**CNC stone carving machine**

**Who and why**
- Small monument and sculpture workshops carve lettering and reliefs in marble, granite and sandstone by hand. They need a floor-standing three-axis machine that does it under running water.
- We plan 60 machines a year.

**Work**
- Travel: 700 mm across, 1,300 mm along, 200 mm vertically.
- Stone: up to 300 kg, spread over 0.9 m of the table's length, and up to 150 mm thick.
- Spindle: 2.2 kW, water-cooled, for the workshops' ER20 collets and 6 mm cutters.
- Cutting force: 200 N sideways. The cutter should give no more than 0.1 mm.
- Speed: at least 6 m/min horizontally and 2.5 m/min vertically.

**Place**
- No more than 1,600 mm wide, 2,200 mm long and 2,000 mm high.
- No more than 650 kg.
- Wet floor, abrasive slurry, daily hosing.

**Connections**
- Single-phase 220 V, 50 Hz, 32 A circuit; rated load 3 kW.
- Control cabinet, pumps and settling tank stand apart and are supplied separately. Cables must unplug at the machine.
- Spindle coolant and cutting water arrive in 8 mm hoses; slurry leaves in 40 mm hoses.
- Workshops clamp stone with M8 T-nuts and T-bolts.
- Levelling mounts and floor studs are M16.

**Safety**
- The head must not sink when power fails.
- Emergency stops within reach at the front and at the rear.

---

**What the stone and the cutter ask for**

Two loads shape the machine. The stone puts 3,000 N on the table. The cutter pushes sideways with 200 N, far below whatever guides it. Stiffness settles more sizes than strength does, and slurry decides where guides may lie.

**Move the bridge, not the stone**

A fixed bridge over a moving table would be stiffer. But a table 1.3 m long that travels 1.3 m sweeps 2.6 m, and the limit is 2.2 m. So the stone lies still and a gantry runs over it.

For the bed I weigh a granite slab against welded tube. A slab of 0.9 x 1.8 x 0.1 m weighs 437 kg. With about 154 kg of gantry and head, that leaves 59 kg for legs, table, tray and covers. Welded steel tube wins.

**Guides below the splash**

Y rails beside the table would shorten the columns, but they would lie in the slurry. I put them on steel ledges outside the frame, at 577 mm. The table top is at 717 and the tray's rim at 800. The racks hang on the ledges' outer faces, teeth down, so grit falls out of them.

Each side has a size 20 rail with two blocks 150 mm apart. Gantry and head weigh about 1,500 N, which is little against the 17.8 kN that a block is rated for.

**A beam that resists twist**

With Z down, the cutter works 469 mm below the beam's middle, so 200 N along Y twists the beam with 94 N m. The beam is a 75 x 260 x 8 mm tube. Half the torque over 540 mm of it turns the cutter by about 0.01 mm; a 4 mm wall would nearly double that. Two X rails sit 236 mm apart on its front face.

The columns are 90 mm square tube with a 5 mm wall. Two 8 mm dowels a side locate the beam: one of each pair in a reamed hole, the other in a slot.

**Three equal rack drives**

A 20 x 5 ball screw for Y would turn at 1,200 rpm for 6 m/min. With a 17 mm root and 1.6 m between simple supports, it whirls at about 800. A coarser or thicker screw would do, but a rack has no such limit, and the same drive then serves X.

One Y motor would leave the far column to trail. With the cutter at the far end of X, 200 N acts 843 mm from the driven side, and 169 N m would fall on blocks 150 mm apart. So each side has its own motor.

A pinion straight on the motor would move 78.5 mm a turn, or 0.39 mm per full step at 200 steps. A 20:80 tooth belt cuts that to 0.10 mm. The pinion has 20 teeth of module 1.25. At 120 mm/s the motor turns at 367 rpm and gives 2.5 N m: 2.5 x 4 x 0.9 / 0.0125 = 720 N at each rack. Accelerating 154 kg at 1 m/s² while cutting takes 354 N plus friction, so these open-loop steppers have reserve.

The belt is the tight spot. Holding 4.23 N m at standstill pulls 4.23 / 0.0159 = 266 N, and its six teeth in mesh work at 270 N. That leaves next to nothing for shocks, so the drivers must lower the current at standstill, or the belt must be wider.

**A head that stays up**

Z has two rails 110 mm apart and a 20 x 5 ball screw in paired angular contact bearings. A ball screw runs backwards under load, so the motor carries a power-off brake. Its 2 N m holds 2 x 2π / 0.005 = 2,500 N, against 128 N of slide and spindle.

Carriage plate and slide are 15 mm aluminium. The spindle saddle has two arms, 42 mm deep, that reach up to the slide's upper blocks and stiffen the plate. The 80 mm spindle is clamped from the front and can be changed in place.

**A table that lets water through**

A solid plate would hold slurry under the stone. I use 28 aluminium slats at 61 mm pitch; neighbours form T-slots with a 10 mm mouth for M8 hardware. They rest on three bearers 400 mm apart. The stone gives each of 15 slats 200 N. Taken as one force at mid-span, that is 20 N m and about 6 MPa; 6063-T6 yields at about 170.

Water falls into a stainless tray and two troughs that drop 1.4 degrees to the rear, each with a lift-out strainer and a 40 mm drain.

**Made sixty times a year**

- Frame and gantry: tube, bar and plate, sawn or laser-cut and welded; frame and beam are also stress-relieved. Only then are rail seats and table pads milled, so welding cannot pull them out of line.
- Covers: laser-cut steel of 1.5 or 2 mm, bent where the shape needs it, powder coated.
- Tray and troughs: folded 304, TIG welded.
- Head plates and housings: milled 6061 aluminium.
- Pinion shafts and cartridges: turned; racks cut from C45 bar.
- Slats: the one die I allow. At 1,680 a year they use 1.4 km of section.

Rails, ball screw, motors, belts, bearings, spindle, drag chains, switches and sockets are bought.

**Cables and hoses**

Cables and supply hoses plug into the rear panel, with the water unions below the electrical sockets. Only the main earth is screwed on, at the left rear leg. The loom runs through a chain on the left, up the hollow column, along the beam and through a second chain to the head. There the 9 mm spindle cable bends at 53.5 mm, 5.9 diameters, so it must be chain cable made for such tight bends. The rear stop button's cable runs through the hollow left side member to the front button, and is joined up before the rear panel is screwed on.

**Assembly and service**

The frame is welded, milled and painted first. Front and side cladding goes on while the frame is open from above, because its bolts enter from inside. Then come Y rails and racks, tray, rear panel and slats, columns, beam, drives, carriage, slide and spindle, and last cables and covers. Slots set pinion mesh and belt tension. Hand holes in the beam's back reach the wiring.

**Check against the brief**

- Travel: met. The buffers allow 720, 1,320 and 220 mm, which leaves 10 mm at each end.
- Stone: 300 kg met, as above. At the top the cutter is 198 mm over the table, so 150 mm of stone passes.
- Spindle: met, unless the supply holds it back; 2.2 kW, water-cooled, ER20, 6 mm.
- Deflection at 200 N: missed. I estimate 0.12 mm along Y and 0.15 along X, drives included but not the cutter, still to be tested. The 6 mm steel shank, 42 mm out of its nut, bends by another 0.37 mm. Heavy cuts need a lighter finishing pass. The target takes shorter carbide cutters, which reach less deep, and a stiffer, heavier carriage and slide, still to be sized.
- Speed: met; 7.2 and 3 m/min. Z does it at 600 rpm on its 5 mm lead, rated at 2,000 N against 128 N of weight.
- Size: met; 1,414 wide, about 1,980 long over the drains and 1,750 high, before levelling mounts.
- Mass: to be tested. My sum of the pieces is about 560 kg.
- Supply: missed by my sum. The spindle gives 2,200 W at its shaft; at a guessed 80% efficiency it draws 2,750, still to be measured. Motor supply 720 and controls 60 bring that to 3,530 W, and 3,716 at 95% efficiency in the cabinet. I estimate 26 A on the 32 A circuit. A smaller motor supply can't save enough, as the spindle alone takes 2,895 of the 3,000 W. Will the buyer allow 4 kW? If not, the inverter must hold the spindle to about 1,650 W at the shaft, short of the 2.2 kW asked for.
- Connections for hoses, clamps, floor and plugs: met by 8 mm unions, 40 mm drain stubs, M8 slots, M16 feet and panel sockets, except that the main earth has to be unscrewed. Will the buyer accept that? A plug could be left out.
- Wet duty: to be tested. The X rails have wipers but no bellows, and the steppers, not specified as sealed, rely on their covers. If slurry gets in, the rails need bellows and the motors sealed housings.
- Head on power failure: met by the brake.
- Emergency stops: met at the front, by one in the left cheek, and at the rear, by one in the rear panel, though they are only 660 and 650 mm high. The two on the beam's back can't serve the rear: they travel with the gantry, and at its front end they stand about 1.5 m ahead of the rear panel.
- Sixty a year: met by these processes.

I accept some further limits. The cutter stops 335 mm short of the table's rear end. At steep walls deeper than 42 mm, the collet nut meets the stone. The pinions are not sprung and need resetting as they wear. Without encoders, lost steps go unseen. That stays open: the motors need encoders, or the controller must check itself against the home switches between passes. The work area is open. That can't stay: a guard must close it, its doors locked while anything moves and the fixed stop buttons outside; it has to stay within the size limits and share the 90 kg left with the heavier carriage and slide.

Neither the guard nor the changes to cutter, carriage and slide are in the model below yet. Without the guard I won't release it.

design.py (build123d, millimetres) builds the pieces and their assembly, and ends with product, the parts list, where each made piece names the folder of its shop programs. Its other words: bodies: what moves as one, the first standing still; joins: how the copies of a body hold; joints: a tree, each at 0 in the pose drawn; stops: copies that meet at the end of a range; couples: gears, screws, belts and cables; cables: drawn only; order: each copy with the way it comes from, and how far; show: about six seconds of the product at work; carries: the load of its use; yearly: how many are made in a year; spec: the ratings, loads, sizes and flows of such a product; drives: what moves each axis; tools: tool points with their payload; unit: two parts of one bought reducer or screw. Part 1 of 4:

FILE: design.py
"""CNC stone carving machine: moving gantry, 700 x 1300 x 200 of travel, 2.2 kW water-cooled spindle."""

import math
from dataclasses import dataclass

from build123d import *


RIGHT, LEFT, BACK, FRONT, UP, DOWN = (1, 0, 0), (-1, 0, 0), (0, 1, 0), (0, -1, 0), (0, 0, 1), (0, 0, -1)
BOTH = (1, -1)
STANDING = (Align.CENTER, Align.CENTER, Align.MIN)
HANGING = (Align.CENTER, Align.CENTER, Align.MAX)
UPRIGHT = (Align.CENTER, Align.MIN, Align.MIN)

# ---------------------------------------------------------------- standard parts
PITCH = {4: 0.7, 5: 0.8, 6: 1, 8: 1.25, 10: 1.5, 16: 2}
CLEARANCE = {4: 4.5, 5: 5.5, 6: 6.6, 8: 9, 10: 11}
COUNTERBORE = {5: 10, 6: 11, 8: 14, 10: 18}
COUNTERSINK = {4: 9.2, 5: 11.5}
CAP_HEAD = {4: 7, 5: 8.5, 6: 10, 8: 13, 10: 16}
HEX_KEY = {4: 3, 5: 4, 6: 5, 8: 6, 10: 8}
SCREWS = {
    ("ISO4762", 4, 12): ("Thrust cap screw",),
    ("ISO4762", 5, 12): ("Y block screw", "X block screw", "Z block screw", "Earth stud"),
    ("ISO4762", 5, 16): ("Y rail screw", "Post screw", "Coupling screw"),
    ("ISO4762", 5, 20): ("X rail screw", "Z rail screw", "Stop screw"),
    ("ISO4762", 6, 16): ("Y rack screw", "X rack screw"),
    ("ISO4762", 6, 20): ("Cartridge screw", "Motor screw", "Drive shelf screw", "Bracket screw", "Ball nut screw"),
    ("ISO4762", 6, 25): ("Standoff screw", "Side plate screw"),
    ("ISO4762", 6, 30): ("Motor shelf screw",),
    ("ISO4762", 6, 55): ("Pinch screw",),
    ("ISO4762", 6, 100): ("Side panel bolt", "Front panel bolt"),
    ("ISO4762", 8, 25): ("Saddle screw",),
    ("ISO4762", 8, 30): ("Thrust housing screw",),
    ("ISO4762", 8, 45): ("Nut housing screw",),
    ("ISO4762", 8, 55): ("Saddle arm screw",),
    ("ISO4762", 10, 20): ("Beam bolt",),
    ("ISO7380", 4, 8): ("Y tray screw", "Clamp cover screw"),
    ("ISO7380", 5, 8): ("Rear panel screw", "Earth screw", "Hatch screw"),
    ("ISO7380", 5, 10): ("Cover screw", "Hood screw", "X tray screw", "Guard screw"),
    ("ISO7380", 5, 12): ("X bracket screw", "Y bracket screw", "Slat screw"),
    ("ISO7380", 6, 10): ("Main earth screw",),
    ("ISO10642", 4, 8): ("Chain screw",),
    ("ISO10642", 5, 20): ("Bearer screw",),
    ("ISO4026", 4, 8): ("Motor set screw",),
    ("ISO4026", 5, 10): ("Pulley set screw",),
}
STAINLESS_SCREWS = ("Slat screw", "Bearer screw", "Earth stud", "Earth screw", "Main earth screw", "Clamp cover screw")  # A2
WASHER_T = 1.6  # M6
RAIL_W, RAIL_H, RAIL_WAIST, RAIL_SINK = 20, 17.5, 14.6, 8.5  # profile rail, size 20
BLOCK_W, BLOCK_H, BLOCK_GAP, BLOCK_STEEL, BLOCK_L = 44, 30, 4.6, 50.5, 77.5
BLOCK_ALONG, BLOCK_ACROSS, BLOCK_THREAD, BLOCK_GRIP = 36, 32, 6, 7
MOTOR_S, MOTOR_L, MOTOR_FLANGE, MOTOR_BOLTS, MOTOR_PILOT = 86, 80, 9, 69.6, 73  # NEMA 34
MOTOR_SHAFT_D, MOTOR_SHAFT_L, MOTOR_LEAD_Z, BRAKE_D, BRAKE_L = 14, 37, -68, 76, 36
MOTOR_SEAT, LEAD_SOCKET = MOTOR_PILOT + 0.1, 8
BEARING_BORE, BEARING_D, BEARING_W, BEARING_RING, BALL_D = 15, 35, 11, 21.4, 6  # 6202 and 7202
SENSOR_D, SENSOR_L, SENSOR_GAP = 12, 55, 2  # inductive switch M12 x 1: 4 mm range on steel, which passes its face sideways
BLANKING_L = 10  # a plug shuts the switch hole that a side plate has to spare
BUFFER_D, BUFFER_L, Z_BUFFER_D, Z_BUFFER_L, BUFFER_THREAD, BUFFER_STUD = 15, 15, 20, 25, 5, 10  # polyurethane, 90 Shore A
STRIKER_D, STRIKER_L, PIN_PRESS = 12, 55, 0.03  # m6 pins, in holes reamed so much under size
PIN_D, RAIL_PIN_L, RAIL_PIN_PROUD, HEAD_DOWEL_L, DOWEL_SOCKET, REAMER_ROOM = 6, 16, 3.5, 24, 10, 1
SHOULDER_W, SHOULDER_H = 5, 3  # rails and racks are pushed against a milled edge, which the blocks pass over
HOME_LEAD = 5  # a switch is half covered so far before its buffer is touched
SENSOR_AHEAD = STRIKER_D / 2 + BUFFER_L + HOME_LEAD
STOP_L, STOP_W, STOP_H, STOP_EYE, STOP_SCREWS = 40, 18, 20, 11, (21, 33)
LEAD_IN = 0.5
RIM_BREAK = 0.3  # on the cut edges that a hand meets
SHEET, SHEET_R, STRAP, STRAP_R = 1.5, 2, 4, 4  # thickness and bend radius of covers and of brackets
TRIM_T, FASCIA_T, CORNER_GAP = 3, 12, 0.15

# ---------------------------------------------------------------- frame, tray and table
BODY_W, BODY_L, FRAME_TOP, RIM = 900, 1800, 685, 800
SIDE, MID = BODY_W / 2, BODY_L / 2
FOOT_L, FOOT_W, FOOT_T, FOOT_OUT = 118, 94, 20, 26
FOOT_THREAD = 16  # takes a levelling mount or floor stud from below
POST = 90
POST_TUBE = (POST, POST, 5, 8)  # the two sides, wall, corner radius
SIDE_TUBE = (150, 100, 5, 8)
CROSS_TUBE, SPINE_TUBE = (80, 80, 5, 8), (60, 60, 5, 8)
TABLE_PAD_W, TABLE_PAD_T = 30, 5  # milled in one set-up with the seats of the Y rails
MEMBER_TOP = FRAME_TOP - TABLE_PAD_T
CROSS_TOP = MEMBER_TOP - SPINE_TUBE[0]
TIE_TUBE = (60, 60, 3, 6)
OUTRIGGER_TUBE, OUTRIGGER_L = (40, 40, 4, 6), 130
LEG_X, LEG_YS = SIDE - POST / 2, (POST / 2, MID, BODY_L - POST / 2)
LEG_L = MEMBER_TOP - SIDE_TUBE[0] - FOOT_T
MEMBER_X = SIDE - SIDE_TUBE[1] / 2
CROSS_L, CROSS_TIE_L, LONG_TIE_L, TIE_Z = BODY_W - 2 * SIDE_TUBE[1], BODY_W - 2 * POST, MID - 1.5 * POST, 195
SIDE_BOLT_ZS, END_BOLT_ZS, REAR_SCREW_ZS = (135, 500), (280, 460), (130, 320, 510)
LEDGE_W, LEDGE_H, LEDGE_TOP = 35, 30, 577
LEDGE_LIP, LEDGE_RELIEF, LEDGE_BEVEL = (2, 4), (2, 8), 5  # over the rack, beside the pinion, and for flush welds
CROSS_MEMBERS, CROSS_PITCH = 5, 427
TRAY_T = 2
TROUGH_W, TROUGH_L, TROUGH_X, TROUGH_DEPTH, TROUGH_FALL = 300, 1770, 190, 37, 1.4  # depth at the middle; degrees of fall to the rear
DRAIN_D, DRAIN_L, DRAIN_Z, DRAIN_PLAY = 40, 70, 24, 2
STRAINER_W, STRAINER_D, STRAINER_H = 290, 45, 50  # a choked one spills over, well under the table
STRAINER_SLOTS, STRAINER_PITCH, STRAINER_SLOT = 33, 8, (3, 38)
SLATS, SLAT_PITCH, SLAT_L, SLAT_H, FIRST_SLAT = 28, 61, 850, 22, 34  # the table leaves an open gutter at both sides and at the rear
SLOT_MOUTH, SLOT_ROOM, SLAT_LIP, SLAT_DECK, SLAT_FOOT, SLAT_WALL = 10, 20, 7, 5, 5, 3  # T-slot for M8 nuts DIN 508 and bolts DIN 787 or DIN 186
HEEL_L, HEEL_T, HEEL_PLAY, WEEP_D, WEEP_PITCH = 3, 2, 0.3, 8, 160
BEARER_W, BEARER_T, BEARER_L, BEARER_XS = 40, 8, 1704, (-MEMBER_X, 0, MEMBER_X)
SLAT_Z = FRAME_TOP + TRAY_T + BEARER_T
SLAT_YS = [FIRST_SLAT - MID + k * SLAT_PITCH for k in range(SLATS)]
BEARER_Y, BEARER_SCREW_YS = (SLAT_YS[0] + SLAT_YS[-1] + SLAT_PITCH / 2) / 2, SLAT_YS[::3]

# ---------------------------------------------------------------- cladding
PANEL_Z, PANEL_H, PANEL_DEPTH, PANEL_RIM = 100, 446, 28, 26
WINDOW_HALF, WINDOW_SILL, WINDOW_KNEE, WINDOW_R, SIDE_TRIM_W, TRIM_TUCK = 832, 144, 58, 150, 36, 5
BOSS_D, BOSS_L = 14, PANEL_DEPTH - 2 * SHEET
PANE_INSET, REVEAL_W = 4, BOSS_L - TRIM_T - 0.5
FRONT_W, FRONT_BROW, FRONT_CREASE, FRONT_CHIN = 894, (-50, RIM), (-115, 350), (-42, 180)  # parallel cheeks
FRONT_SLOPE = math.dist(FRONT_BROW, FRONT_CREASE)
FASCIA_START, FASCIA_POST, FASCIA_BAND, FASCIA_END, FASCIA_KNEE, FASCIA_R = -441, -314, 143, 435, 50, 120
FASCIA_TRIM_W, FASCIA_TRIM_END, CHIN_TRIM_W, FASCIA_MARGIN = 17, 413, 34, 2
FRONT_BRACKET_W, FRONT_BRACKET_H, FRONT_BRACKET_T = 70, 240, 6
REAR_T, PORT_PLAY = 2, 0.25
SOCKET_PITCH, POWER_Z, SIGNAL_Z, WATER_Z = 45, 480, 420, 340  # between the drains
MAINS_D, POWER_D, SIGNAL_D, UNION_D, BUTTON_D = 22, 20, 12, 16, 22  # the spindle's 220 V plug fits no stepper's socket
MAINS_PORT, *POWER_PORTS = [(k * SOCKET_PITCH, POWER_Z) for k in range(-2, 3)]
SIGNAL_PORTS = [(k * SOCKET_PITCH, SIGNAL_Z) for k in range(-3, 4)]
WATER_PORTS = [(k * SOCKET_PITCH, WATER_Z) for k in range(-1, 2)]
DRAIN_PORTS = [(side * TROUGH_X, FRAME_TOP - TROUGH_DEPTH + DRAIN_Z - MID * math.tan(math.radians(TROUGH_FALL))) for side in BOTH]
SOCKET_TAIL, BUTTON_TAIL, LUG_L, LUG_T, LUG_BARREL = 16, 45, 18, 0.8, 5
MAIN_LUG_L, MAIN_LUG_T, MAIN_LUG_BARREL, MAIN_EARTH_Z = 22, 1.2, 7, 85  # on the left rear leg
PANEL_NUTS = {"Switch nut": (SENSOR_D, 1, 17, 4, 4.5), "Signal socket nut": (SIGNAL_D, 1, 14, 2, 1), "Power socket nut": (POWER_D, 1.5, 24, 3, 4.5),  # size, pitch, flats, height, grams
              "Spindle socket nut": (MAINS_D, 1.5, 27, 3, 6.5), "Water union nut": (UNION_D, 1, 19, 2.5, 2.5), "Stop button nut": (BUTTON_D, 1, 25, 3, 4)}
FRAME_EARTHS, GANTRY_EARTH, HEAD_EARTHS, SLIDE_EARTH = (-300, -120, -240, -180), (37, -100), [(-64, -10), (64, -32)], (63, 39)
EARTH_PORT = (FRAME_EARTHS[0], POWER_Z)
FRONT_BUTTON = (-24, 660)  # emergency stop in the left cheek
REAR_BUTTON = (-MEMBER_X, 650)  # and in the rear panel; its tail lies in the hollow end of the side member
REAR_SCREWS = [(side * LEG_X, z) for side in BOTH for z in REAR_SCREW_ZS]

# ---------------------------------------------------------------- rack drive, three times; heights run outward from its mounting face
MODULE, PINION_TEETH, PRESSURE_ANGLE, BACKLASH = 1.25, 20, 20, 0.05
PINION_R, TOOTH_PITCH = MODULE * PINION_TEETH / 2, math.pi * MODULE
RACK_W, RACK_H, RACK_HOLE_PITCH, RACK_HOLE_IN, RACK_GAP = 15, 25, 72, 10, 3
Y_RACK_TEETH, X_RACK_TEETH = 428, 228
PINION_OFF = RACK_H - MODULE + PINION_R  # from the rack's back to the pinion's axis
DRIVE_PLATE_T, ADJUST = 12, 3  # slots give ADJUST for mesh and belt tension
CARTRIDGE_D, CARTRIDGE_LOW, CARTRIDGE_TOP, CARTRIDGE_WAIST = 45, -11, 39, 30
CARTRIDGE_FLANGE_D, CARTRIDGE_FLANGE_T, CARTRIDGE_BOLTS, CARTRIDGE_PLAY, CARTRIDGE_SEAT = 78, 8, 43, 0.1, BEARING_D
SPACER_D, SPACER_BORE, SPACER_L, BEARING_FLOAT = 20, 16, CARTRIDGE_TOP - CARTRIDGE_LOW - 2 * BEARING_W, 0.1
PINION_LOW, PINION_TOP, COLLAR_D, JOURNAL_D, SHAFT_WAIST = -29, -13, 19, BEARING_BORE + 0.01, 14.6
PULLEY_SEAT_D, GROOVE_D, GROOVE_W = BEARING_BORE - 0.02, 14.3, 1.1  # groove for DIN 471
KEY_W, KEY_L, KEY_DEPTH, KEY_Z = 5, 20, 3, 59  # DIN 6885
BELT_PITCH, BELT_W, BELT_TEETH, LARGE_TEETH, SMALL_TEETH = 5, 15, 89, 80, 20  # HTD 5M
BELT_BACK, BELT_LAND, BELT_TOOTH = 1.17, 0.57, [(0.55, 1.9), (1.05, 1.55), (1.35, 0.95), (1.55, 0)]
LARGE_R, SMALL_R = (n * BELT_PITCH / (2 * math.pi) for n in (LARGE_TEETH, SMALL_TEETH))
PULLEY_Z, PULLEY_FACE, PULLEY_RIM, HUB_L, LARGE_HUB_D, SMALL_HUB_D, SMALL_FLANGE_D = 57, 17, 1.5, 10, 40, 28, 36
SHAFT_TOP, SMALL_SCREW_Z = PULLEY_Z + PULLEY_FACE, PULLEY_FACE + PULLEY_RIM + 4
STANDOFF_L = 80
MOTOR_Z = STANDOFF_L + DRIVE_PLATE_T


def belt_centres():
    """The distance between the pulleys at which the belt is taut."""
    centres = LARGE_R + SMALL_R
    for _ in range(20):
        lean = math.asin((LARGE_R - SMALL_R) / centres)
        length = 2 * centres * math.cos(lean) + LARGE_R * (math.pi + 2 * lean) + SMALL_R * (math.pi - 2 * lean)
        centres += (BELT_PITCH * BELT_TEETH - length) / 2
    return centres


CENTRES = belt_centres()
BELT_LEAN = math.asin((LARGE_R - SMALL_R) / CENTRES)
BELT_RUN = CENTRES * math.cos(BELT_LEAN)

# ---------------------------------------------------------------- gantry
Y_STROKE, X_STROKE, Z_DOWN, Z_UP = 1320, 720, 90, 130  # between the buffers; 10 inside them the cutter still reaches 2 into the table
Y_RAIL_X, Y_RAIL_PITCH, Y_BLOCK_SPAN = SIDE + LEDGE_W - RAIL_W / 2, 60, 150
Y_RACK_BACK = LEDGE_TOP - LEDGE_LIP[1]
Y_STOP_X = SIDE + LEDGE_W - SENSOR_GAP - STOP_W / 2
COLUMN_X, COLUMN_Y, DRIVE_Y = 540, 395, 385
DRIVE_X, DRIVE_Z = SIDE + LEDGE_W + RACK_W + RACK_GAP + DRIVE_PLATE_T, Y_RACK_BACK - PINION_OFF
Y_STRIKER = 33
Y_SENSOR = Y_STRIKER + SENSOR_AHEAD
Y_STOP = Y_STROKE / 2 + Y_STRIKER + STRIKER_D / 2 + BUFFER_L
PAD_STOCK, PAD_T = 20, 19  # plate, and what facing leaves of it
SHOE_Z, SHOE_L, SHOE_IN, SHOE_CUT = LEDGE_TOP + BLOCK_H, 230, Y_RAIL_X - BLOCK_W / 2 - COLUMN_X, (46, 34)
SHOE_RIB = (SHOE_IN + BLOCK_W, DRIVE_X - DRIVE_PLATE_T - COLUMN_X)  # the blocks lie against one flank and the side plate against the other
SIDE_PLATE_SCREWS = (-80, -60, 60, 80)
OVAL_W, OVAL_Z, OVAL_FLANK, OVAL_R, OVAL_PANE = 48, 745, 470, 15, (66, 230, 2)  # the sunken oval in the front of each column
LOOM_X, SHOE_WAY, LOOM_HOLE, HOOD_WAY = 548, (46, 78), 70, (58, 36)  # cable ways
GUARD_FOOT, GUARD_WALL, GUARD_EDGE, GUARD_H = 3, 23, 51, 52  # a sheet between the loom and the left belt drive; sizes from the pinion
GUARD_LOW, GUARD_NOTCH, GUARD_KNEE, GUARD_TOP, GUARD_TAB, GUARD_GAP = -125, -43, 22, 67, 10, 2
GUARD_SCREWS = [(11, -58), (11, -110)]
HOOD_Z, HOOD_TOP, HOOD_OUT, HOOD_R, HOOD_INSIDE, HOOD_SCREWS = 350, 630, 707, 45, 134, 45
HOOD_PLAY = 2  # to the column weldment; the hood moves with the motor plate when the belt is set
HOOD_LIP, SEAL_W, SEAL_T = 17, 10, 3  # a sponge strip on the hood's lip is squeezed to HOOD_PLAY against the shoe
HANGER_W, HANGER_IN, HANGER_PLAY = 60, 2, 0.5  # an unscrewed hood rests on its motor
HOOD_FACE_TOP, HOOD_FACE_OUT, HOOD_FACE_R, HOOD_FACE_BEVEL = 616, 702, 32, 3
SIDE_PLATE_W, SIDE_PLATE_KNEES = 200, (480, 425)
STANDOFF_SPOTS = [(side * 58, height) for height in (-63, -138) for side in BOTH]
MOTOR_PLATE_TOP, MOTOR_WAY = -36, (28, -160)
BEAM_L, BEAM_FRONT, BEAM_Z, BEAM_CAP_T = 1236, 352, 1054, 3
BEAM_D, BEAM_H = 75, 260
BEAM_TUBE = (BEAM_D, BEAM_H, 8, 9)
BEAM_Y, BEAM_BACK, BEAM_MID, BEAM_TOP = BEAM_FRONT + BEAM_D / 2, BEAM_FRONT + BEAM_D, BEAM_Z + BEAM_H / 2, BEAM_Z + BEAM_H
BEAM_WAY, GROMMET_D = (-200, 1200), 50  # the loom leaves the beam's back here
HATCH_Z, HATCH_S, HATCH_T, HATCH_SCREWS, HAND_HOLE = 1230, 120, 2, 100, 90  # in the beam's back over each column, with an emergency stop
FLANGE_L, FLANGE_BOLTS, DOWEL_D, DOWEL_L = BEAM_L - 2 * COLUMN_X, (126, 54), 8, 24
PAD_HOLE = GROMMET_D + 5  # clears the grommet, and lies wholly under the flat of the beam
COLUMN_L = BEAM_Z - 3 * PAD_T - SHOE_Z
X_RAIL_L, X_RAIL_PITCH, X_RAIL_SPAN, X_BLOCK_SPAN = 1124, 40, 236, 92  # these rails are drilled to order
X_RAIL_ZS = [BEAM_MID + side * X_RAIL_SPAN / 2 for side in BOTH]
RAIL_PAD_T = 6
RISER_L, RISER_W, RISER_H, X_RACK_BACK = 894, 20, 29, 420
X_STOP_Z = BEAM_TOP + 11

# ---------------------------------------------------------------- head
HEAD_X, PLATE_T = -156, 15
CARRIAGE_W, CARRIAGE_Z, CARRIAGE_TOP = 173.5, 996, 1588
CARRIAGE_BACK = BEAM_FRONT - RAIL_PAD_T - BLOCK_H
CARRIAGE_Y = CARRIAGE_BACK - PLATE_T
SHELF_W, SHELF_D, SHELF_Z, SHELF_SCREWS = 168, 114, BEAM_TOP + RISER_H + RACK_W + RACK_GAP, (-75, -30, 30, 75)
X_PINION = (-19, X_RACK_BACK - PINION_OFF - CARRIAGE_BACK)
X_MOTOR_TURN = 45
X_MOTOR = (X_PINION[0] + CENTRES * math.cos(math.radians(X_MOTOR_TURN)), X_PINION[1] + CENTRES * math.sin(math.radians(X_MOTOR_TURN)))
X_STRIKER, X_STANDOFF = (15, 70), (72, 72)
X_SENSOR = (X_STRIKER[0] + SENSOR_AHEAD, X_STRIKER[1])
X_STOPS = [X_STRIKER[0] + side * (X_STROKE / 2 + STRIKER_D / 2 + BUFFER_L) for side in BOTH]
MOTOR_SHELF_Z, MOTOR_SHELF_SCREWS, MOTOR_SHELF_NOTCH = SHELF_Z + DRIVE_PLATE_T + STANDOFF_L, (-74, -55, 55, 74), (-52, 116)
Z_RAIL_L, Z_RAIL_PITCH, Z_RAIL_SPAN, Z_BLOCK_ZS = 440, 60, 110, (1136, 1252)
RAIL_PIN_SPAN = 400
SLIDE_W, SLIDE_Z, SLIDE_TOP, SLIDE_GROOVE = 160, 1020, 1300, (26, 6)
SLIDE_Y = CARRIAGE_Y - BLOCK_H - PLATE_T
SCREW_Y, SCREW_D, SCREW_LEAD, SCREW_L, SCREW_JOURNAL, SCREW_END_D, SCREW_END_L = 277, 20, 5, 305, 34, 12, 25
BALL_NUT_D, BALL_NUT_L, BALL_NUT_FLANGE, BALL_NUT_FLANGE_T, BALL_NUT_FLATS, BALL_NUT_CIRCLE = 36, 51, 58, 10, 44, 47
BALL_NUT_SPOTS = [(BALL_NUT_CIRCLE / 2 * math.cos(math.radians(a)), BALL_NUT_CIRCLE / 2 * math.sin(math.radians(a))) for a in (0, 45, 135, 180, 225, 315)]
BALL_NUT_SEAT = BALL_NUT_D + 0.1
HOUSING_W, HOUSING_FRONT, NUT_HOUSING_BACK, NUT_HOUSING_H = 88, 42, 22, 42
THRUST_Z, THRUST_LIP, THRUST_EYE = SLIDE_TOP + NUT_HOUSING_H + Z_UP + Z_BUFFER_L, 4, 29
THRUST_SEAT = 2 * BEARING_W - 0.4  # the bearings stand proud, so that the cap clamps their outer rings
THRUST_H = THRUST_LIP + THRUST_SEAT
THRUST_CAP, THRUST_CAP_BOLTS, THRUST_DOWELS = (56, 46, 5), (40, 30), [(side * 22, 6.5) for side in BOTH]
Z_BUFFERS, Z_STOPS = [(side * 30, -32) for side in BOTH], [(side * 21, SLIDE_TOP - Z_DOWN - Z_BUFFER_L) for side in BOTH]
Z_SENSOR = SLIDE_TOP + NUT_HOUSING_H + BALL_NUT_FLANGE_T + Z_UP - HOME_LEAD  # it senses the flat of the ball nut's flange
COUPLING_D, COUPLING_L, COUPLING_Z = 40, 50, 1538
COUPLING_SCREWS, COUPLING_GRIP = [(-13, 8), (-13, COUPLING_L - 8)], 6
BRACKET_HALF, BRACKET_SCREWS, BRACKET_DOWELS = 47, (-54, 54), (-74, 74)
SPINDLE_Y, SPINDLE_D, SPINDLE_Z, SPINDLE_L = 206, 80, 970, 185
NOSE_BAND, NOSE_L, NOSE_D, NOSE_FLUTES, NOSE_RING_T = 28, 70, 60, 8, 8
SPINDLE_PLUG, COOLANT_PORTS, PLUG_H, PORT_H = (-12, -12), [(22, -14), (14, 22)], 35, 18
ARBOR_D, ARBOR_Z, COLLET_THREAD, COLLET_NUT_Z, COLLET_NUT_L, COLLET_L = 20, 843, 24, 837, 19, 31  # ER20 with the slim nut, M24 x 1
COLLET_NUT_D, ARBOR_FLATS = 28, 17
COLLET_CONE = [(10, 0), (6.5, 25)]  # ER20, 8 degrees a side, from the arbor's end
CUTTER_D, CUTTER_L, TIP_Z = 6, 70, 795
CLAMP_W, CLAMP_Z, CLAMP_H, CLAMP_FRONT, CLAMP_GAP = 108, 995, 140, 46, 2
CAP_BEVEL, CLAMP_COVER_BACK, CLAMP_COVER_PLAY = 1.5, 6, 0.4
CLAMP_COVER_H = CLAMP_H + Z_DOWN  # its top stays inside the head cover over the whole stroke
CLAMP_COVER_SCREWS = [(-25, 45), (-25, 85)]  # on the left
CLAMP_BACK = SLIDE_Y - SPINDLE_Y
EAR_W, EAR_T = 144, 12
ARM_T, ARM_Z, ARM_TOP, ARM_R = 42, 1090, 1265, 11  # the saddle's two arms stiffen the slide up to its upper blocks
EAR_SPOTS, ARM_SPOTS, EAR_DOWELS = ([(side * 64, z) for side in BOTH for z in heights] for heights in ((1035,), (1105, 1175, 1245), (1070,)))
PINCH_SPOTS = [(side * 46, z) for side in BOTH for z in (20, CLAMP_H - 20)]
GALLERY, FITTING_H = (-34, 39), 20
NOZZLE_D, NOZZLE_WALL, NOZZLE_DROP, NOZZLE_R, NOZZLE_ANGLE, NOZZLE_TIP = 8, 2, 92, 24, 25, 18
NOZZLE_THREAD, NOZZLE_IN = 17, 10  # the nozzle is aimed on its thread and locked by a thin nut
HEAD_W, HEAD_FRONT, HEAD_D, HEAD_R, HEAD_Z = 178, 154, 336, 30, 994
HEAD_H, HEAD_BROW, HEAD_STEP, HEAD_EAVE = 756, 44, (302, 704), (164, 378)  # (depth, height) from the cover's front and bottom
HEAD_LIP, HEAD_NOTCH, HEAD_HEEL = 128, (57, 91), 136
CARRIAGE_LEFT, COVER_SIDE_SCREWS = SHEET - HEAD_W / 2, (1030, 1240)  # the cover's left side is screwed to the plate's edge
COVER_POST_D, COVER_POSTS, COVER_SHELF_SCREWS = 12, [(-35, 1572), (35, 1572)], (-38, -12)
HEAD_ROOM = HEAD_FRONT + HEAD_D - SHEET - CARRIAGE_BACK  # from the carriage plate to the cover's back

# ---------------------------------------------------------------- drag chains
CHAIN_W, CHAIN_INSIDE, TONGUE_L, TONGUE_HOLES, STRAP_W = 50, 38, 24, 24, 44


@dataclass
class Chain:
    """A drag chain: its section, and the places of its ends and its bend along the axis."""

    height: float
    wall: float
    pitch: float
    radius: float
    floor: float
    across: float
    fixed: float
    bend: float
    moving: float
    shelf: float = 0

    @property
    def lower(self):
        return self.floor + self.height / 2

    @property
    def upper(self):
        return self.lower + 2 * self.radius

    @property
    def seat(self):
        return self.floor + 2 * self.radius


X_CHAIN = Chain(28, 3.5, 24, 48, 1298, 459, -20, 100, HEAD_X - 35, shelf=1)
Y_CHAIN = Chain(35, 4, 40, 100, FOOT_T + OUTRIGGER_TUBE[1] + STRAP, -LOOM_X, 950, 1030, DRIVE_Y + TONGUE_L / 2)
X_TRAY_L, X_TRAY_X, X_TRAY_DROP, X_TRAY_SCREWS, TRAY_LIP = 424, 162, 40, (-170, 0, 170), 30
Y_TRAY_L, Y_TRAY_W, Y_TRAY_Y = 905, 70, (LEG_YS[1] + LEG_YS[2]) / 2
X_TRAY_SCREW_Z, Y_BRACKET_ZS = -28, (362, 380)
LAYERS, X_LAYERS = (-8.5, 0.5, 8.5), (-5.5, 5.5)  # of the lines in the Y chain and in the X chain
LOOM_R, LOOM_Y, LOOM_Z, LOOM_UNDER, LOOM_FAN, LOOM_JOG = 45, 348, TIE_Z + 50, 780, 1400, (880, 980)  # the loom's way through frame and column
HEAD_LOOM_R, HEAD_LOOM_X, HEAD_LOOM_Y, HEAD_LOOM_Z, HEAD_BOW = 34, HEAD_X - 70, 200, 1660, 66
WATER_BOW = 56  # the cutting water's hose goes down between the saddle's arms


# ================================================================ holes
@dataclass
class Holes:
    """Holes of one kind: plain, reamed, tapped, clear (for a screw, counterbored by sink) or countersunk."""

    kind: str
    size: float
    spots: list
    along: tuple
    depth: float
    sink: float = 0
    blind: bool = False
    fine: float = 0
    reamer_room: float = 0
    slot: tuple = ()

    @property
    def pitch(self):
        return self.fine or PITCH[self.size]

    @property
    def core(self):
        """The drill that goes before the tap or reamer."""
        return round(self.size - (0.2 if self.kind == "reamed" else self.pitch), 1)

    @property
    def core_depth(self):
        return self.depth + (self.reamer_room if self.kind == "reamed" else 2.5 * self.pitch)

    def mouths(self):
        return [Plane(spot, z_dir=-Vector(self.along)).location for spot in self.spots]


def row(count, pitch):
    return [(k - (count - 1) / 2) * pitch for k in range(count)]


def corners(width, height, centre=(0, 0)):
    return [(centre[0] + u, centre[1] + v) for u in row(2, width) for v in row(2, height)]


def level(spots, z):
    return [(x, y, z) for x, y in spots]


def rail_row(length, pitch):
    return row(int((length - 14) // pitch) + 1, pitch)


def rack_row(teeth):
    return rail_row(teeth * TOOTH_PITCH, RACK_HOLE_PITCH)


def rail_holes(length, pitch):
    return Holes("clear", 5, [(x, 0, RAIL_H) for x in rail_row(length, pitch)], DOWN, RAIL_H, RAIL_SINK)


def rack_holes(teeth):
    return Holes("clear", 6, [(x, -RACK_HOLE_IN, RACK_W) for x in rack_row(teeth)], DOWN, RACK_W, 6.5)


def motor_holes(centre, thickness):
    return Holes("tapped", 6, level(corners(MOTOR_BOLTS, MOTOR_BOLTS, centre), thickness), DOWN, thickness)


def on_carriage(spots, y=0):
    return [(x, y, z - CARRIAGE_Z) for x, z in spots]


def on_slide(spots):
    return [(x, 0, z - SLIDE_Z) for x, z in spots]


def bearer_threads(top, thickness):
    return Holes("tapped", 5, [(0, y, top) for y in BEARER_SCREW_YS], DOWN, thickness)


def dowel_holes(spots, along, depth=DOWEL_SOCKET, tight=False):
    return Holes("reamed", PIN_D - PIN_PRESS * tight, spots, along, depth, blind=depth == DOWEL_SOCKET)


def hole_and_slot(spots, along, depth=DOWEL_SOCKET, size=PIN_D):
    """For two pins that stand in another piece: the first one locates in a reamed hole, and the second one clocks in a slot along x"""
    return Holes("reamed", size, spots[:1], along, depth, blind=depth == DOWEL_SOCKET, reamer_room=REAMER_ROOM, slot=spots[1])


def tongue_holes(spots):
    return Holes("tapped", 4, level(spots, 0), DOWN, STRAP)


HOLES = {
    "foot": {"mount": Holes("tapped", FOOT_THREAD, [(0, 0, 0)], UP, FOOT_T)},
    "leg": {
        "side": Holes("plain", 7, [(POST / 2, 0, z - FOOT_T) for z in SIDE_BOLT_ZS], LEFT, POST),
        "end": Holes("plain", 7, [(0, POST / 2, z - FOOT_T) for z in END_BOLT_ZS], FRONT, POST),
        "rear": Holes("tapped", 5, [(0, POST / 2, z - FOOT_T) for z in REAR_SCREW_ZS], FRONT, POST_TUBE[2]),
        "earth": Holes("tapped", 6, [(0, POST / 2, MAIN_EARTH_Z - FOOT_T)], FRONT, POST_TUBE[2]),
    },
    "side_member": {"bearer": bearer_threads(SIDE_TUBE[0] / 2, SIDE_TUBE[2])},
    "spine": {"bearer": bearer_threads(SPINE_TUBE[0] / 2, SPINE_TUBE[2])},
    "table_pad": {"bearer": bearer_threads(TABLE_PAD_T, TABLE_PAD_T)},
    "cross_member": {"earth": Holes("tapped", 5, [(x, 0, -CROSS_TUBE[1] / 2) for x in FRAME_EARTHS], UP, CROSS_TUBE[2])},
    "outrigger": {"tray": Holes("tapped", 4, [(SIDE + OUTRIGGER_L / 2 - LOOM_X, 0, OUTRIGGER_TUBE[1] / 2)], DOWN, OUTRIGGER_TUBE[2])},
    "ledge": {
        "rail": Holes("tapped", 5, [(Y_RAIL_X - SIDE, y, 0) for y in rail_row(BODY_L, Y_RAIL_PITCH)], DOWN, 8.5, blind=True),
        "rack": Holes("tapped", 6, [(LEDGE_W, y, Y_RACK_BACK - RACK_HOLE_IN - LEDGE_TOP) for y in rack_row(Y_RACK_TEETH)], LEFT, 9.5, blind=True),
        "stop": Holes("tapped", 5, [(Y_STOP_X - SIDE, end * (Y_STOP + s), -LEDGE_H) for end in BOTH for s in STOP_SCREWS], UP, 8.5, blind=True),
    },
    "bearer": {
        "frame": Holes("countersunk", 5, [(0, y - BEARER_Y, BEARER_T) for y in BEARER_SCREW_YS], DOWN, BEARER_T),
        "slat": Holes("tapped", 5, [(0, y + SLAT_PITCH / 2 - BEARER_Y, BEARER_T) for y in SLAT_YS], DOWN, BEARER_T),
    },
    "trough": {"drain": Holes("plain", DRAIN_D - 2 * TRAY_T, [(0, TROUGH_L / 2, DRAIN_Z)], FRONT, TRAY_T)},
    "slat": {
        "bearer": Holes("clear", 5, [(x, SLAT_PITCH / 2, SLAT_FOOT) for x in BEARER_XS], DOWN, SLAT_FOOT),
        "weep": Holes("plain", WEEP_D, [(side * TROUGH_X + x, SLAT_PITCH / 2, SLAT_FOOT) for side in BOTH for x in row(2, WEEP_PITCH)], DOWN, SLAT_FOOT),
    },
    "panel_boss": {"bolt": Holes("tapped", 6, [(0, 0, BOSS_L)], DOWN, 12, blind=True)},
    "front_bracket": {"bolt": Holes("tapped", 6, [(0, y, FRONT_BRACKET_T) for y in row(2, END_BOLT_ZS[1] - END_BOLT_ZS[0])], DOWN, FRONT_BRACKET_T)},
    "y_rack": {"bolt": rack_holes(Y_RACK_TEETH)},
    "x_rack": {"bolt": rack_holes(X_RACK_TEETH)},
    "stop_block": {
        "bolt": Holes("clear", 5, [(-s, 0, STOP_H) for s in STOP_SCREWS], DOWN, STOP_H, 7),
        "buffer": Holes("tapped", BUFFER_THREAD, [(0, 0, STOP_EYE)], LEFT, BUFFER_STUD + 1.5, blind=True),
    },
    "shoe": {
        "block": Holes("clear", 5, level([spot for y in row(2, Y_BLOCK_SPAN) for spot in corners(BLOCK_ACROSS, BLOCK_ALONG, (Y_RAIL_X - COLUMN_X, y))], PAD_T),
                       DOWN, PAD_T, PAD_T - BLOCK_GRIP),
        "plate": Holes("clear", 6, [(SHOE_RIB[1] + DRIVE_PLATE_T / 2, y, PAD_T) for y in SIDE_PLATE_SCREWS], DOWN, PAD_T, 6.5),
    },
    "side_plate": {
        "cartridge": Holes("tapped", 6, level(corners(CARTRIDGE_BOLTS, CARTRIDGE_BOLTS), 0), DOWN, DRIVE_PLATE_T),
        "standoff": Holes("tapped", 6, level(STANDOFF_SPOTS, 0), DOWN, DRIVE_PLATE_T),
        "striker": Holes("reamed", STRIKER_D - PIN_PRESS, [(side * Y_STRIKER, 0, 0) for side in BOTH], DOWN, DRIVE_PLATE_T),
        "sensor": Holes("tapped", SENSOR_D, [(side * Y_SENSOR, 0, 0) for side in BOTH], DOWN, DRIVE_PLATE_T, fine=1),
        "bracket": Holes("tapped", 5, [(0, z - DRIVE_Z, 0) for z in Y_BRACKET_ZS], DOWN, DRIVE_PLATE_T),
        "earth": Holes("tapped", 5, [(*GANTRY_EARTH, 0)], DOWN, DRIVE_PLATE_T),
        "guard": Holes("tapped", 5, level(GUARD_SCREWS, 0), DOWN, DRIVE_PLATE_T),
        "shoe": Holes("tapped", 6, sorted({(y + side * (COLUMN_Y - DRIVE_Y), SHOE_Z - DRIVE_Z, -DRIVE_PLATE_T / 2) for y in SIDE_PLATE_SCREWS for side in BOTH}),
                      FRONT, 15, blind=True),
    },
    "loom_guard": {"plate": Holes("clear", 5, level(GUARD_SCREWS, SHEET), DOWN, SHEET)},
    "column_flange": {
        "bolt": Holes("clear", 10, level(corners(*FLANGE_BOLTS), 0), UP, PAD_T, 9),
        "dowel": Holes("reamed", DOWEL_D - PIN_PRESS, [(x, 0, PAD_T) for x in row(2, FLANGE_BOLTS[0])], DOWN, PAD_T),
    },
    "beam_pad": {
        "bolt": Holes("tapped", 10, level(corners(*FLANGE_BOLTS), 0), UP, 12.5, blind=True),
        "dowel": hole_and_slot([(side * FLANGE_BOLTS[0] / 2, 0, 0) for side in BOTH], UP, PAD_T, DOWEL_D),
    },
    "beam": {
        "column": Holes("plain", GROMMET_D, [(side * COLUMN_X, 0, -BEAM_H / 2) for side in BOTH], UP, BEAM_TUBE[2]),
        "run-out": Holes("plain", DOWEL_D + 4, [(side * COLUMN_X + x, COLUMN_Y - BEAM_Y, -BEAM_H / 2) for side in BOTH for x in row(2, FLANGE_BOLTS[0])], UP, BEAM_TUBE[2]),
        "grommet": Holes("plain", GROMMET_D, [(BEAM_WAY[0], BEAM_D / 2, BEAM_WAY[1] - BEAM_MID)], FRONT, BEAM_TUBE[2]),
        "hand": Holes("plain", HAND_HOLE, [(side * COLUMN_X, BEAM_D / 2, HATCH_Z - BEAM_MID) for side in BOTH], FRONT, BEAM_TUBE[2]),
        "hatch": Holes("tapped", 5, [(x, BEAM_D / 2, z) for side in BOTH for x, z in corners(HATCH_SCREWS, HATCH_SCREWS, (side * COLUMN_X, HATCH_Z - BEAM_MID))],
                       FRONT, BEAM_TUBE[2]),
        "tray": Holes("tapped", 5, [(X_TRAY_X + x, BEAM_D / 2, X_CHAIN.floor + X_TRAY_SCREW_Z - BEAM_MID) for x in X_TRAY_SCREWS], FRONT, BEAM_TUBE[2]),
        "rail": Holes("tapped", 5, [(x, -BEAM_D / 2, z) for z in row(2, X_RAIL_SPAN) for x in rail_row(X_RAIL_L, X_RAIL_PITCH)], BACK, BEAM_TUBE[2]),
    },
    "rail_pad": {"rail": Holes("tapped", 5, [(x, 0, RAIL_PAD_T) for x in rail_row(X_RAIL_L, X_RAIL_PITCH)], DOWN, RAIL_PAD_T)},
    "rack_riser": {
        "rack": Holes("tapped", 6, [(x, 0, RISER_H) for x in rack_row(X_RACK_TEETH)], DOWN, 9.5, blind=True),
        "stop": Holes("tapped", 5, [(x + side * s, -RISER_W / 2, X_STOP_Z - BEAM_TOP) for x, side in zip(X_STOPS, BOTH) for s in STOP_SCREWS], BACK, 8.5, blind=True),
    },
    "y_motor_plate": {
        "motor": motor_holes((0, -CENTRES), DRIVE_PLATE_T),
        "cable": Holes("plain", 16, [(side * MOTOR_WAY[0], MOTOR_WAY[1], DRIVE_PLATE_T) for side in BOTH], DOWN, DRIVE_PLATE_T),
        "hood": Holes("tapped", 5, [(side * HOOD_SCREWS, HOOD_Z + SHEET - DRIVE_Z, DRIVE_PLATE_T / 2) for side in BOTH], BACK, 12, blind=True),
    },
    "carriage_plate": {
        "block": Holes("clear", 5, on_carriage([spot for z in X_RAIL_ZS for x in row(2, X_BLOCK_SPAN) for spot in corners(BLOCK_ALONG, BLOCK_ACROSS, (x, z))]),
                       BACK, PLATE_T, PLATE_T - BLOCK_GRIP),
        "rail": Holes("tapped", 5, [(x, 0, Z_RAIL_L / 2 + z) for x in row(2, Z_RAIL_SPAN) for z in rail_row(Z_RAIL_L, Z_RAIL_PITCH)], BACK, PLATE_T),
        "stop": Holes("tapped", 5, on_carriage([(x, z - s) for x, z in Z_STOPS for s in STOP_SCREWS]), BACK, PLATE_T),
        "shelf": Holes("clear", 6, on_carriage([(x, SHELF_Z + DRIVE_PLATE_T / 2) for x in SHELF_SCREWS]), BACK, PLATE_T, 7),
        "post": Holes("clear", 5, on_carriage(COVER_POSTS), BACK, PLATE_T, 7),
        "housing": Holes("clear", 8, on_carriage([(x, THRUST_Z + THRUST_H / 2) for x in row(2, HOUSING_W - 22)]), BACK, PLATE_T),
        "sensor": Holes("tapped", SENSOR_D, on_carriage([(0, Z_SENSOR)]), BACK, PLATE_T, fine=1),
        "bracket": Holes("tapped", 6, on_carriage([(x, CARRIAGE_TOP) for x in BRACKET_SCREWS], PLATE_T / 2), DOWN, 14, blind=True),
        "cover": Holes("tapped", 5, on_carriage([(CARRIAGE_LEFT, z) for z in COVER_SIDE_SCREWS], PLATE_T / 2), RIGHT, 11, blind=True),
        "rail pin": dowel_holes([(x, 0, z) for x, z in corners(Z_RAIL_SPAN + RAIL_W + PIN_D, RAIL_PIN_SPAN, (0, Z_RAIL_L / 2))], BACK, PLATE_T, tight=True),
        "housing dowel": dowel_holes(on_carriage([(x, THRUST_Z + z) for x, z in THRUST_DOWELS]), BACK, PLATE_T, tight=True),
        "bracket dowel": dowel_holes(on_carriage([(x, CARRIAGE_TOP) for x in BRACKET_DOWELS], PLATE_T / 2), DOWN, tight=True),
    },
    "drive_shelf": {
        "cartridge": Holes("tapped", 6, level(corners(CARTRIDGE_BOLTS, CARTRIDGE_BOLTS, X_PINION), DRIVE_PLATE_T), DOWN, DRIVE_PLATE_T),
        "standoff": Holes("tapped", 6, [(*X_STANDOFF, DRIVE_PLATE_T)], DOWN, DRIVE_PLATE_T),
        "striker": Holes("reamed", STRIKER_D - PIN_PRESS, [(*X_STRIKER, DRIVE_PLATE_T)], DOWN, DRIVE_PLATE_T),
        "sensor": Holes("tapped", SENSOR_D, [(*X_SENSOR, DRIVE_PLATE_T)], DOWN, DRIVE_PLATE_T, fine=1),
        "carriage": Holes("tapped", 6, [(x, 0, DRIVE_PLATE_T / 2) for x in SHELF_SCREWS], BACK, 14, blind=True),
        "bracket": Holes("tapped", 5, [(X_CHAIN.moving - HEAD_X - TONGUE_L / 2 + x, SHELF_D, DRIVE_PLATE_T / 2) for x in row(2, STRAP_W / 2)], FRONT, 11, blind=True),
    },
    "motor_shelf": {
        "motor": motor_holes(X_MOTOR, DRIVE_PLATE_T),
        "carriage": Holes("tapped", 6, [(x, 0, DRIVE_PLATE_T / 2) for x in MOTOR_SHELF_SCREWS], BACK, 16, blind=True),
        "cover": Holes("tapped", 5, [(x, HEAD_ROOM, DRIVE_PLATE_T / 2) for x in COVER_SHELF_SCREWS], FRONT, 12, blind=True),
    },
    "thrust_housing": {
        "cap": Holes("tapped", 4, level(corners(*THRUST_CAP_BOLTS), THRUST_H), DOWN, 10, blind=True),
        "buffer": Holes("tapped", BUFFER_THREAD, level(Z_BUFFERS, 0), UP, BUFFER_STUD + 1.5, blind=True),
        "dowel": hole_and_slot([(x, CARRIAGE_Y - SCREW_Y, z) for x, z in THRUST_DOWELS], FRONT),
        "carriage": Holes("tapped", 8, [(x, CARRIAGE_Y - SCREW_Y, THRUST_H / 2) for x in row(2, HOUSING_W - 22)], FRONT, 18, blind=True),
    },
    "thrust_cap": {"bolt": Holes("clear", 4, level(corners(*THRUST_CAP_BOLTS), THRUST_CAP[2]), DOWN, THRUST_CAP[2])},
    "z_motor_bracket": {
        "motor": motor_holes((0, 0), PLATE_T),
        "carriage": Holes("clear", 6, [(x, CARRIAGE_Y + PLATE_T / 2 - SCREW_Y, PLATE_T) for x in BRACKET_SCREWS], DOWN, PLATE_T, 7),
        "earth": Holes("tapped", 5, level(HEAD_EARTHS, PLATE_T), DOWN, PLATE_T),
        "dowel": hole_and_slot([(x, CARRIAGE_Y + PLATE_T / 2 - SCREW_Y, PLATE_T) for x in BRACKET_DOWELS], DOWN, PLATE_T),
    },
    "z_slide": {
        "block": Holes("clear", 5, on_slide([spot for x in row(2, Z_RAIL_SPAN) for z in Z_BLOCK_ZS for spot in corners(BLOCK_ACROSS, BLOCK_ALONG, (x, z))]),
                       BACK, PLATE_T, PLATE_T - BLOCK_GRIP),
        "saddle": Holes("tapped", 8, on_slide(EAR_SPOTS + ARM_SPOTS), BACK, PLATE_T),
        "dowel": dowel_holes(on_slide(EAR_DOWELS), BACK, PLATE_T, tight=True),
        "housing": Holes("tapped", 8, [(x, PLATE_T / 2, SLIDE_TOP - SLIDE_Z) for x in row(2, HOUSING_W - 18)], DOWN, 17, blind=True),
    },
    "nut_housing": {
        "nut": Holes("tapped", 6, level(BALL_NUT_SPOTS, NUT_HOUSING_H), DOWN, 12, blind=True),
        "slide": Holes("clear", 8, [(x, SLIDE_Y + PLATE_T / 2 - SCREW_Y, NUT_HOUSING_H) for x in row(2, HOUSING_W - 18)], DOWN, NUT_HOUSING_H, 11),
    },
    "spindle_saddle": {
        "ear": Holes("clear", 8, [(x, CLAMP_BACK - EAR_T, z - CLAMP_Z) for x, z in EAR_SPOTS], BACK, EAR_T),
        "arm": Holes("clear", 8, [(x, CLAMP_BACK - ARM_T, z - CLAMP_Z) for x, z in ARM_SPOTS], BACK, ARM_T),
        "dowel": hole_and_slot([(x, CLAMP_BACK, z - CLAMP_Z) for x, z in EAR_DOWELS], FRONT, EAR_T),
        "pinch": Holes("tapped", 6, [(x, CLAMP_GAP / 2, z) for x, z in PINCH_SPOTS], BACK, 18, blind=True),
        "gallery top": Holes("plain", 6.8, [(*GALLERY, CLAMP_H)], DOWN, CLAMP_H / 2),
        "gallery foot": Holes("plain", 6.8, [(*GALLERY, 0)], UP, CLAMP_H / 2),
        "fitting": Holes("tapped", 8, [(*GALLERY, CLAMP_H)], DOWN, 12, blind=True),
        "nozzle": Holes("tapped", 8, [(*GALLERY, 0)], UP, 14, blind=True),
        "earth": Holes("tapped", 5, [(*SLIDE_EARTH, ARM_TOP - CLAMP_Z)], DOWN, 10, blind=True),
    },
    "spindle_cap": {
        "pinch": Holes("clear", 6, [(x, -CLAMP_FRONT, z) for x, z in PINCH_SPOTS], BACK, CLAMP_FRONT - CLAMP_GAP / 2, 7),
        "cover": Holes("tapped", 4, [(-CLAMP_W / 2, y, z) for y, z in CLAMP_COVER_SCREWS], RIGHT, 8, blind=True),
    },
    "clamp_cover": {"cap": Holes("clear", 4, [(-CLAMP_W / 2 - SHEET, y, z - CLAMP_COVER_H / 2) for y, z in CLAMP_COVER_SCREWS], RIGHT, SHEET)},
    "cover_post": {
        "front": Holes("tapped", 5, [(0, 0, 0)], UP, 12, blind=True),
        "back": Holes("tapped", 5, [(0, 0, HEAD_ROOM)], DOWN, 12, blind=True),
    },
    "x_chain_tray": {
        "beam": Holes("clear", 5, [(x, STRAP, X_TRAY_SCREW_Z) for x in X_TRAY_SCREWS], FRONT, STRAP),
        "chain": tongue_holes([(X_CHAIN.fixed - TONGUE_L / 2 - X_TRAY_X, X_CHAIN.across - BEAM_BACK + y) for y in row(2, TONGUE_HOLES)]),
    },
    "x_chain_bracket": {
        "shelf": Holes("clear", 5, [(x, STRAP, SHELF_Z + DRIVE_PLATE_T / 2 - X_CHAIN.seat) for x in row(2, STRAP_W / 2)], FRONT, STRAP),
        "chain": tongue_holes([(0, X_CHAIN.across - CARRIAGE_BACK - SHELF_D + y) for y in row(2, TONGUE_HOLES)]),
    },
    "y_chain_tray": {
        "outrigger": Holes("clear", 4, [(0, y - Y_TRAY_Y, 0) for y in LEG_YS[1:]], DOWN, STRAP),
        "chain": tongue_holes([(x, Y_CHAIN.fixed - TONGUE_L / 2 - Y_TRAY_Y) for x in row(2, TONGUE_HOLES)]),
    },
    "y_chain_bracket": {
        "plate": Holes("clear", 5, [(-STRAP, 0, z - Y_CHAIN.seat) for z in Y_BRACKET_ZS], RIGHT, STRAP),
        "chain": tongue_holes([(DRIVE_X - LOOM_X + x, 0) for x in row(2, TONGUE_HOLES)]),
    },
    **{hood: {"plate": Holes("clear", 5, [(STANDOFF_L + DRIVE_PLATE_T / 2, side * HOOD_SCREWS, 0) for side in BOTH], UP, SHEET)} for hood in ("right_hood", "left_hood")},
    "head_cover": {"side": Holes("clear", 5, [(-HEAD_W / 2, CARRIAGE_Y + PLATE_T / 2 - HEAD_FRONT, z - HEAD_Z) for z in COVER_SIDE_SCREWS], RIGHT, SHEET)},
    "head_lid": {
        "post": Holes("clear", 5, [(x, HEAD_D, z - HEAD_Z) for x, z in COVER_POSTS], FRONT, SHEET),
        "shelf": Holes("clear", 5, [(x, HEAD_D, MOTOR_SHELF_Z + DRIVE_PLATE_T / 2 - HEAD_Z) for x in COVER_SHELF_SCREWS], FRONT, SHEET),
    },
}

def dowel_slot(holes):
    """The mouth of the slot that goes with a dowel's hole."""
    return Plane(holes.slot, x_dir=RIGHT, z_dir=-Vector(holes.along)) * slots([(0, 0)], holes.size, 0)


def drill(piece):
    """Cuts that piece's holes into the part that is being built."""
    for holes in HOLES[piece].values():
        if holes.slot:
            extrude(dowel_slot(holes), -holes.depth, mode=Mode.SUBTRACT)
        with Locations(*holes.mouths()):
            if holes.kind == "countersunk":
                CounterSinkHole(CLEARANCE[holes.size] / 2, COUNTERSINK[holes.size] / 2, holes.depth, 90)
            elif holes.sink:
                CounterBoreHole(CLEARANCE[holes.size] / 2, COUNTERBORE[holes.size] / 2, holes.sink, holes.depth)
            else:
                Hole((CLEARANCE[holes.size] if holes.kind == "clear" else holes.size) / 2, holes.depth)
            if holes.blind and holes.core_depth > holes.depth:
                Hole(holes.core / 2, holes.core_depth)
            elif holes.blind:
                with Locations((0, 0, -holes.depth)):  # the drill's point
                    Cone(0, holes.core / 2, 0.3 * holes.core, align=HANGING, mode=Mode.SUBTRACT)


# ================================================================ outlines: lists of corners (x, y) or (x, y, radius)
def turn_at(path, k):
    """The angle by which the path turns at its corner k, positive to the left."""
    (ax, ay), (bx, by), (cx, cy) = (corner[:2] for corner in path[k - 1:k + 2])
    return math.remainder(math.atan2(cy - by, cx - bx) - math.atan2(by - ay, bx - ax), math.tau)


def shifted(path, left):
    """The open path that runs parallel to this one, so far to its left."""
    beside = []
    for k, corner in enumerate(path):
        a, b = (path[k - 1], corner) if k else path[:2]
        turn = turn_at(path, k) if 0 < k < len(path) - 1 else 0
        way, reach = math.atan2(b[1] - a[1], b[0] - a[0]) + turn / 2, left / math.cos(turn / 2)
        radius = [max(r - left * math.copysign(1, turn), 1) for r in corner[2:]]
        beside.append((corner[0] - reach * math.sin(way), corner[1] + reach * math.cos(way), *radius))
    return beside


def outline(points):
    """The face inside these corners."""
    area = sum(a[0] * b[1] - a[1] * b[0] for a, b in zip(points, points[1:] + points[:1]))
    with BuildSketch() as face:
        Polygon(*[corner[:2] for corner in points[::1 if area > 0 else -1]], align=None)
        for x, y, *radius in points:
            if radius:
                fillet(face.vertices().sort_by_distance((x, y, 0))[0], radius[0])
    return face.sketch


def band(path, width):
    """A strip on the left of the path: the section of a bent sheet, or a trim."""
    return outline(path + shifted(path, width)[::-1])


def tube_section(width, height, wall, radius):
    with BuildSketch() as section:
        RectangleRounded(width, height, radius)
        RectangleRounded(width - 2 * wall, height - 2 * wall, radius - wall, mode=Mode.SUBTRACT)
    return section.sketch


def turned(profile):
    """Adds the solid that corners (radius, z) sweep round z."""
    revolve(Plane.XZ * outline(profile), Axis.Z)


def seat(centre, diameter, top, depth):
    """Cuts a round seat with its lead-in, down from z = top."""
    with Locations((*centre, top)):
        CounterSinkHole(diameter / 2, diameter / 2 + LEAD_IN, depth, 90)


def outer_rims(sheet, plane, path):
    """The edges that follow the path at both ends of a bent sheet."""
    rim = outline(path).wire()
    return sheet.edges().filter_by(plane).filter_by(lambda edge: edge.length > SHEET_R and rim.distance_to(tuple(plane.to_local_coords(edge @ 0.5))[:2]) < 0.01)


def pan(length, width, depth, thickness, open_back=False):
    """Adds a sheet on z = 0 with its edges folded up; the flanges meet corner to corner."""
    x, y, bend = length / 2, width / 2, SHEET_R + thickness
    back = y if open_back else y - bend
    extrude(Plane.XZ.offset(-back) * band([(-x, depth), (-x, 0, bend), (x, 0, bend), (x, depth)], thickness), back + y - bend)
    extrude(Plane.YZ * band([(-y, depth), (-y, 0, bend)] + ([(y, 0)] if open_back else [(y, 0, bend), (y, depth)]), thickness), x - bend, both=True)
    for end in (-1,) if open_back else BOTH:
        with Locations((0, end * (y - thickness / 2), bend)):
            Box(length - 2 * (thickness + CORNER_GAP), thickness, depth - bend, align=STANDING)
    with Locations(*[(side * (x - thickness / 2), 0, bend) for side in BOTH]):
        Box(thickness, width - 2 * (thickness + CORNER_GAP), depth - bend, align=STANDING)


BEND, STRAP_BEND = SHEET_R + SHEET, STRAP_R + STRAP
WINDOW_PATH = [(WINDOW_HALF, PANEL_H), (WINDOW_HALF, WINDOW_SILL + WINDOW_KNEE, WINDOW_R), (WINDOW_HALF - WINDOW_KNEE, WINDOW_SILL, SHEET_R),
               (WINDOW_KNEE - WINDOW_HALF, WINDOW_SILL, SHEET_R), (-WINDOW_HALF, WINDOW_SILL + WINDOW_KNEE, WINDOW_R), (-WINDOW_HALF, PANEL_H)]
BOSS_SPOTS = [(y - MID, SIDE_BOLT_ZS[0] - PANEL_Z) for y in LEG_YS] + [(y - MID, SIDE_BOLT_ZS[1] - PANEL_Z) for y in LEG_YS[::2]]
FRONT_PATH = [(y, z - FRONT_CHIN[1], *r) for y, z, *r in [(0, RIM), (*FRONT_BROW, BEND), (*FRONT_CREASE, BEND), (*FRONT_CHIN, BEND), (0, FRONT_CHIN[1])]]
HOOD_IN, HOOD_W, HOOD_H = COLUMN_X + POST / 2 + HOOD_PLAY - DRIVE_X, HOOD_OUT - DRIVE_X, HOOD_TOP - HOOD_Z
HOOD_PATH = [(STRAP + HOOD_PLAY, 0), (HOOD_W, 0, BEND), (HOOD_W, HOOD_H, HOOD_R), (HOOD_IN, HOOD_H, BEND), (HOOD_IN, HOOD_H - HOOD_LIP)]
UNDER_SHOE = [(x, SHOE_Z - HOOD_PLAY - HOOD_Z) for x in (HOOD_IN, HOOD_PLAY)]
GUARD_PATH = [(GUARD_FOOT, 0), (GUARD_WALL, 0, BEND), (GUARD_WALL, GUARD_H, SHEET_R), (GUARD_EDGE, GUARD_H)]
STRAINER_PATH = [(-STRAINER_W / 2, 0), *[(side * STRAINER_W / 2, -STRAINER_D, SHEET_R + TRAY_T) for side in (-1, 1)], (STRAINER_W / 2, 0)]
CLAMP_COVER_XS = (-CLAMP_W / 2 - SHEET, CLAMP_W / 2 + CLAMP_COVER_PLAY + SHEET)
CLAMP_COVER_PATH = [(CLAMP_COVER_XS[0], CLAMP_COVER_BACK), *[(x, -CLAMP_FRONT - SHEET, BEND) for x in CLAMP_COVER_XS], (CLAMP_COVER_XS[1], CLAMP_COVER_BACK)]
LID_NOSE = SHEET + 0.3
LID_PATH = [(HEAD_D, HEAD_EAVE[1]), (HEAD_D, HEAD_STEP[1], BEND), (*HEAD_STEP, SHEET_R), (HEAD_STEP[0], HEAD_H, BEND), (HEAD_BROW, HEAD_H, BEND),
            (LID_NOSE, HEAD_H - HEAD_BROW + LID_NOSE)]
HEAD_SIDE = [(HEAD_R, HEAD_NOTCH[1]), HEAD_NOTCH, (HEAD_HEEL, 0), (HEAD_EAVE[0], 0), HEAD_EAVE, (HEAD_D, HEAD_EAVE[1]), (HEAD_D, HEAD_STEP[1]), HEAD_STEP,
             (HEAD_STEP[0], HEAD_H), (HEAD_BROW, HEAD_H), (HEAD_R, HEAD_H - HEAD_BROW + HEAD_R)]
CHAIN_GATE = [(X_CHAIN.across - HEAD_FRONT + side * (CHAIN_W / 2 + 2), z - HEAD_Z)
              for side, z in ((-1, SHELF_Z), (1, SHELF_Z), (1, X_CHAIN.seat + X_CHAIN.height + 2), (-1, X_CHAIN.seat + X_CHAIN.height + 2))]
X_TRAY_D = X_CHAIN.across - BEAM_BACK + CHAIN_W / 2 + STRAP_BEND + 1
X_TRAY_PATH = [(X_TRAY_D - STRAP, TRAY_LIP - STRAP), (X_TRAY_D - STRAP, 0, STRAP_R), (0, 0, STRAP_BEND), (0, -X_TRAY_DROP)]
X_BRACKET_PATH = [(X_CHAIN.across + CHAIN_W / 2 - CARRIAGE_BACK - SHELF_D, 0), (0, 0, STRAP_BEND), (0, SHELF_Z - 2 - X_CHAIN.seat)]
Y_TRAY_PATH = [(-Y_TRAY_W / 2, TRAY_LIP - STRAP), (-Y_TRAY_W / 2, -STRAP, STRAP_BEND), (Y_TRAY_W / 2, -STRAP, STRAP_BEND), (Y_TRAY_W / 2, TRAY_LIP - STRAP)]
Y_BRACKET_PATH = [(DRIVE_X - LOOM_X - CHAIN_W / 2, -STRAP), (0, -STRAP, STRAP_BEND), (0, Y_BRACKET_ZS[1] + 10 - Y_CHAIN.seat)]


def fascia_edge(end):
    """The raised fascia's inner edge, on the sloping face: across, and up from the crease."""
    return [(FASCIA_POST, FRONT_SLOPE - FASCIA_MARGIN), (FASCIA_POST, FASCIA_BAND + FASCIA_KNEE, FASCIA_R), (FASCIA_POST + FASCIA_KNEE, FASCIA_BAND, 20), (end, FASCIA_BAND)]
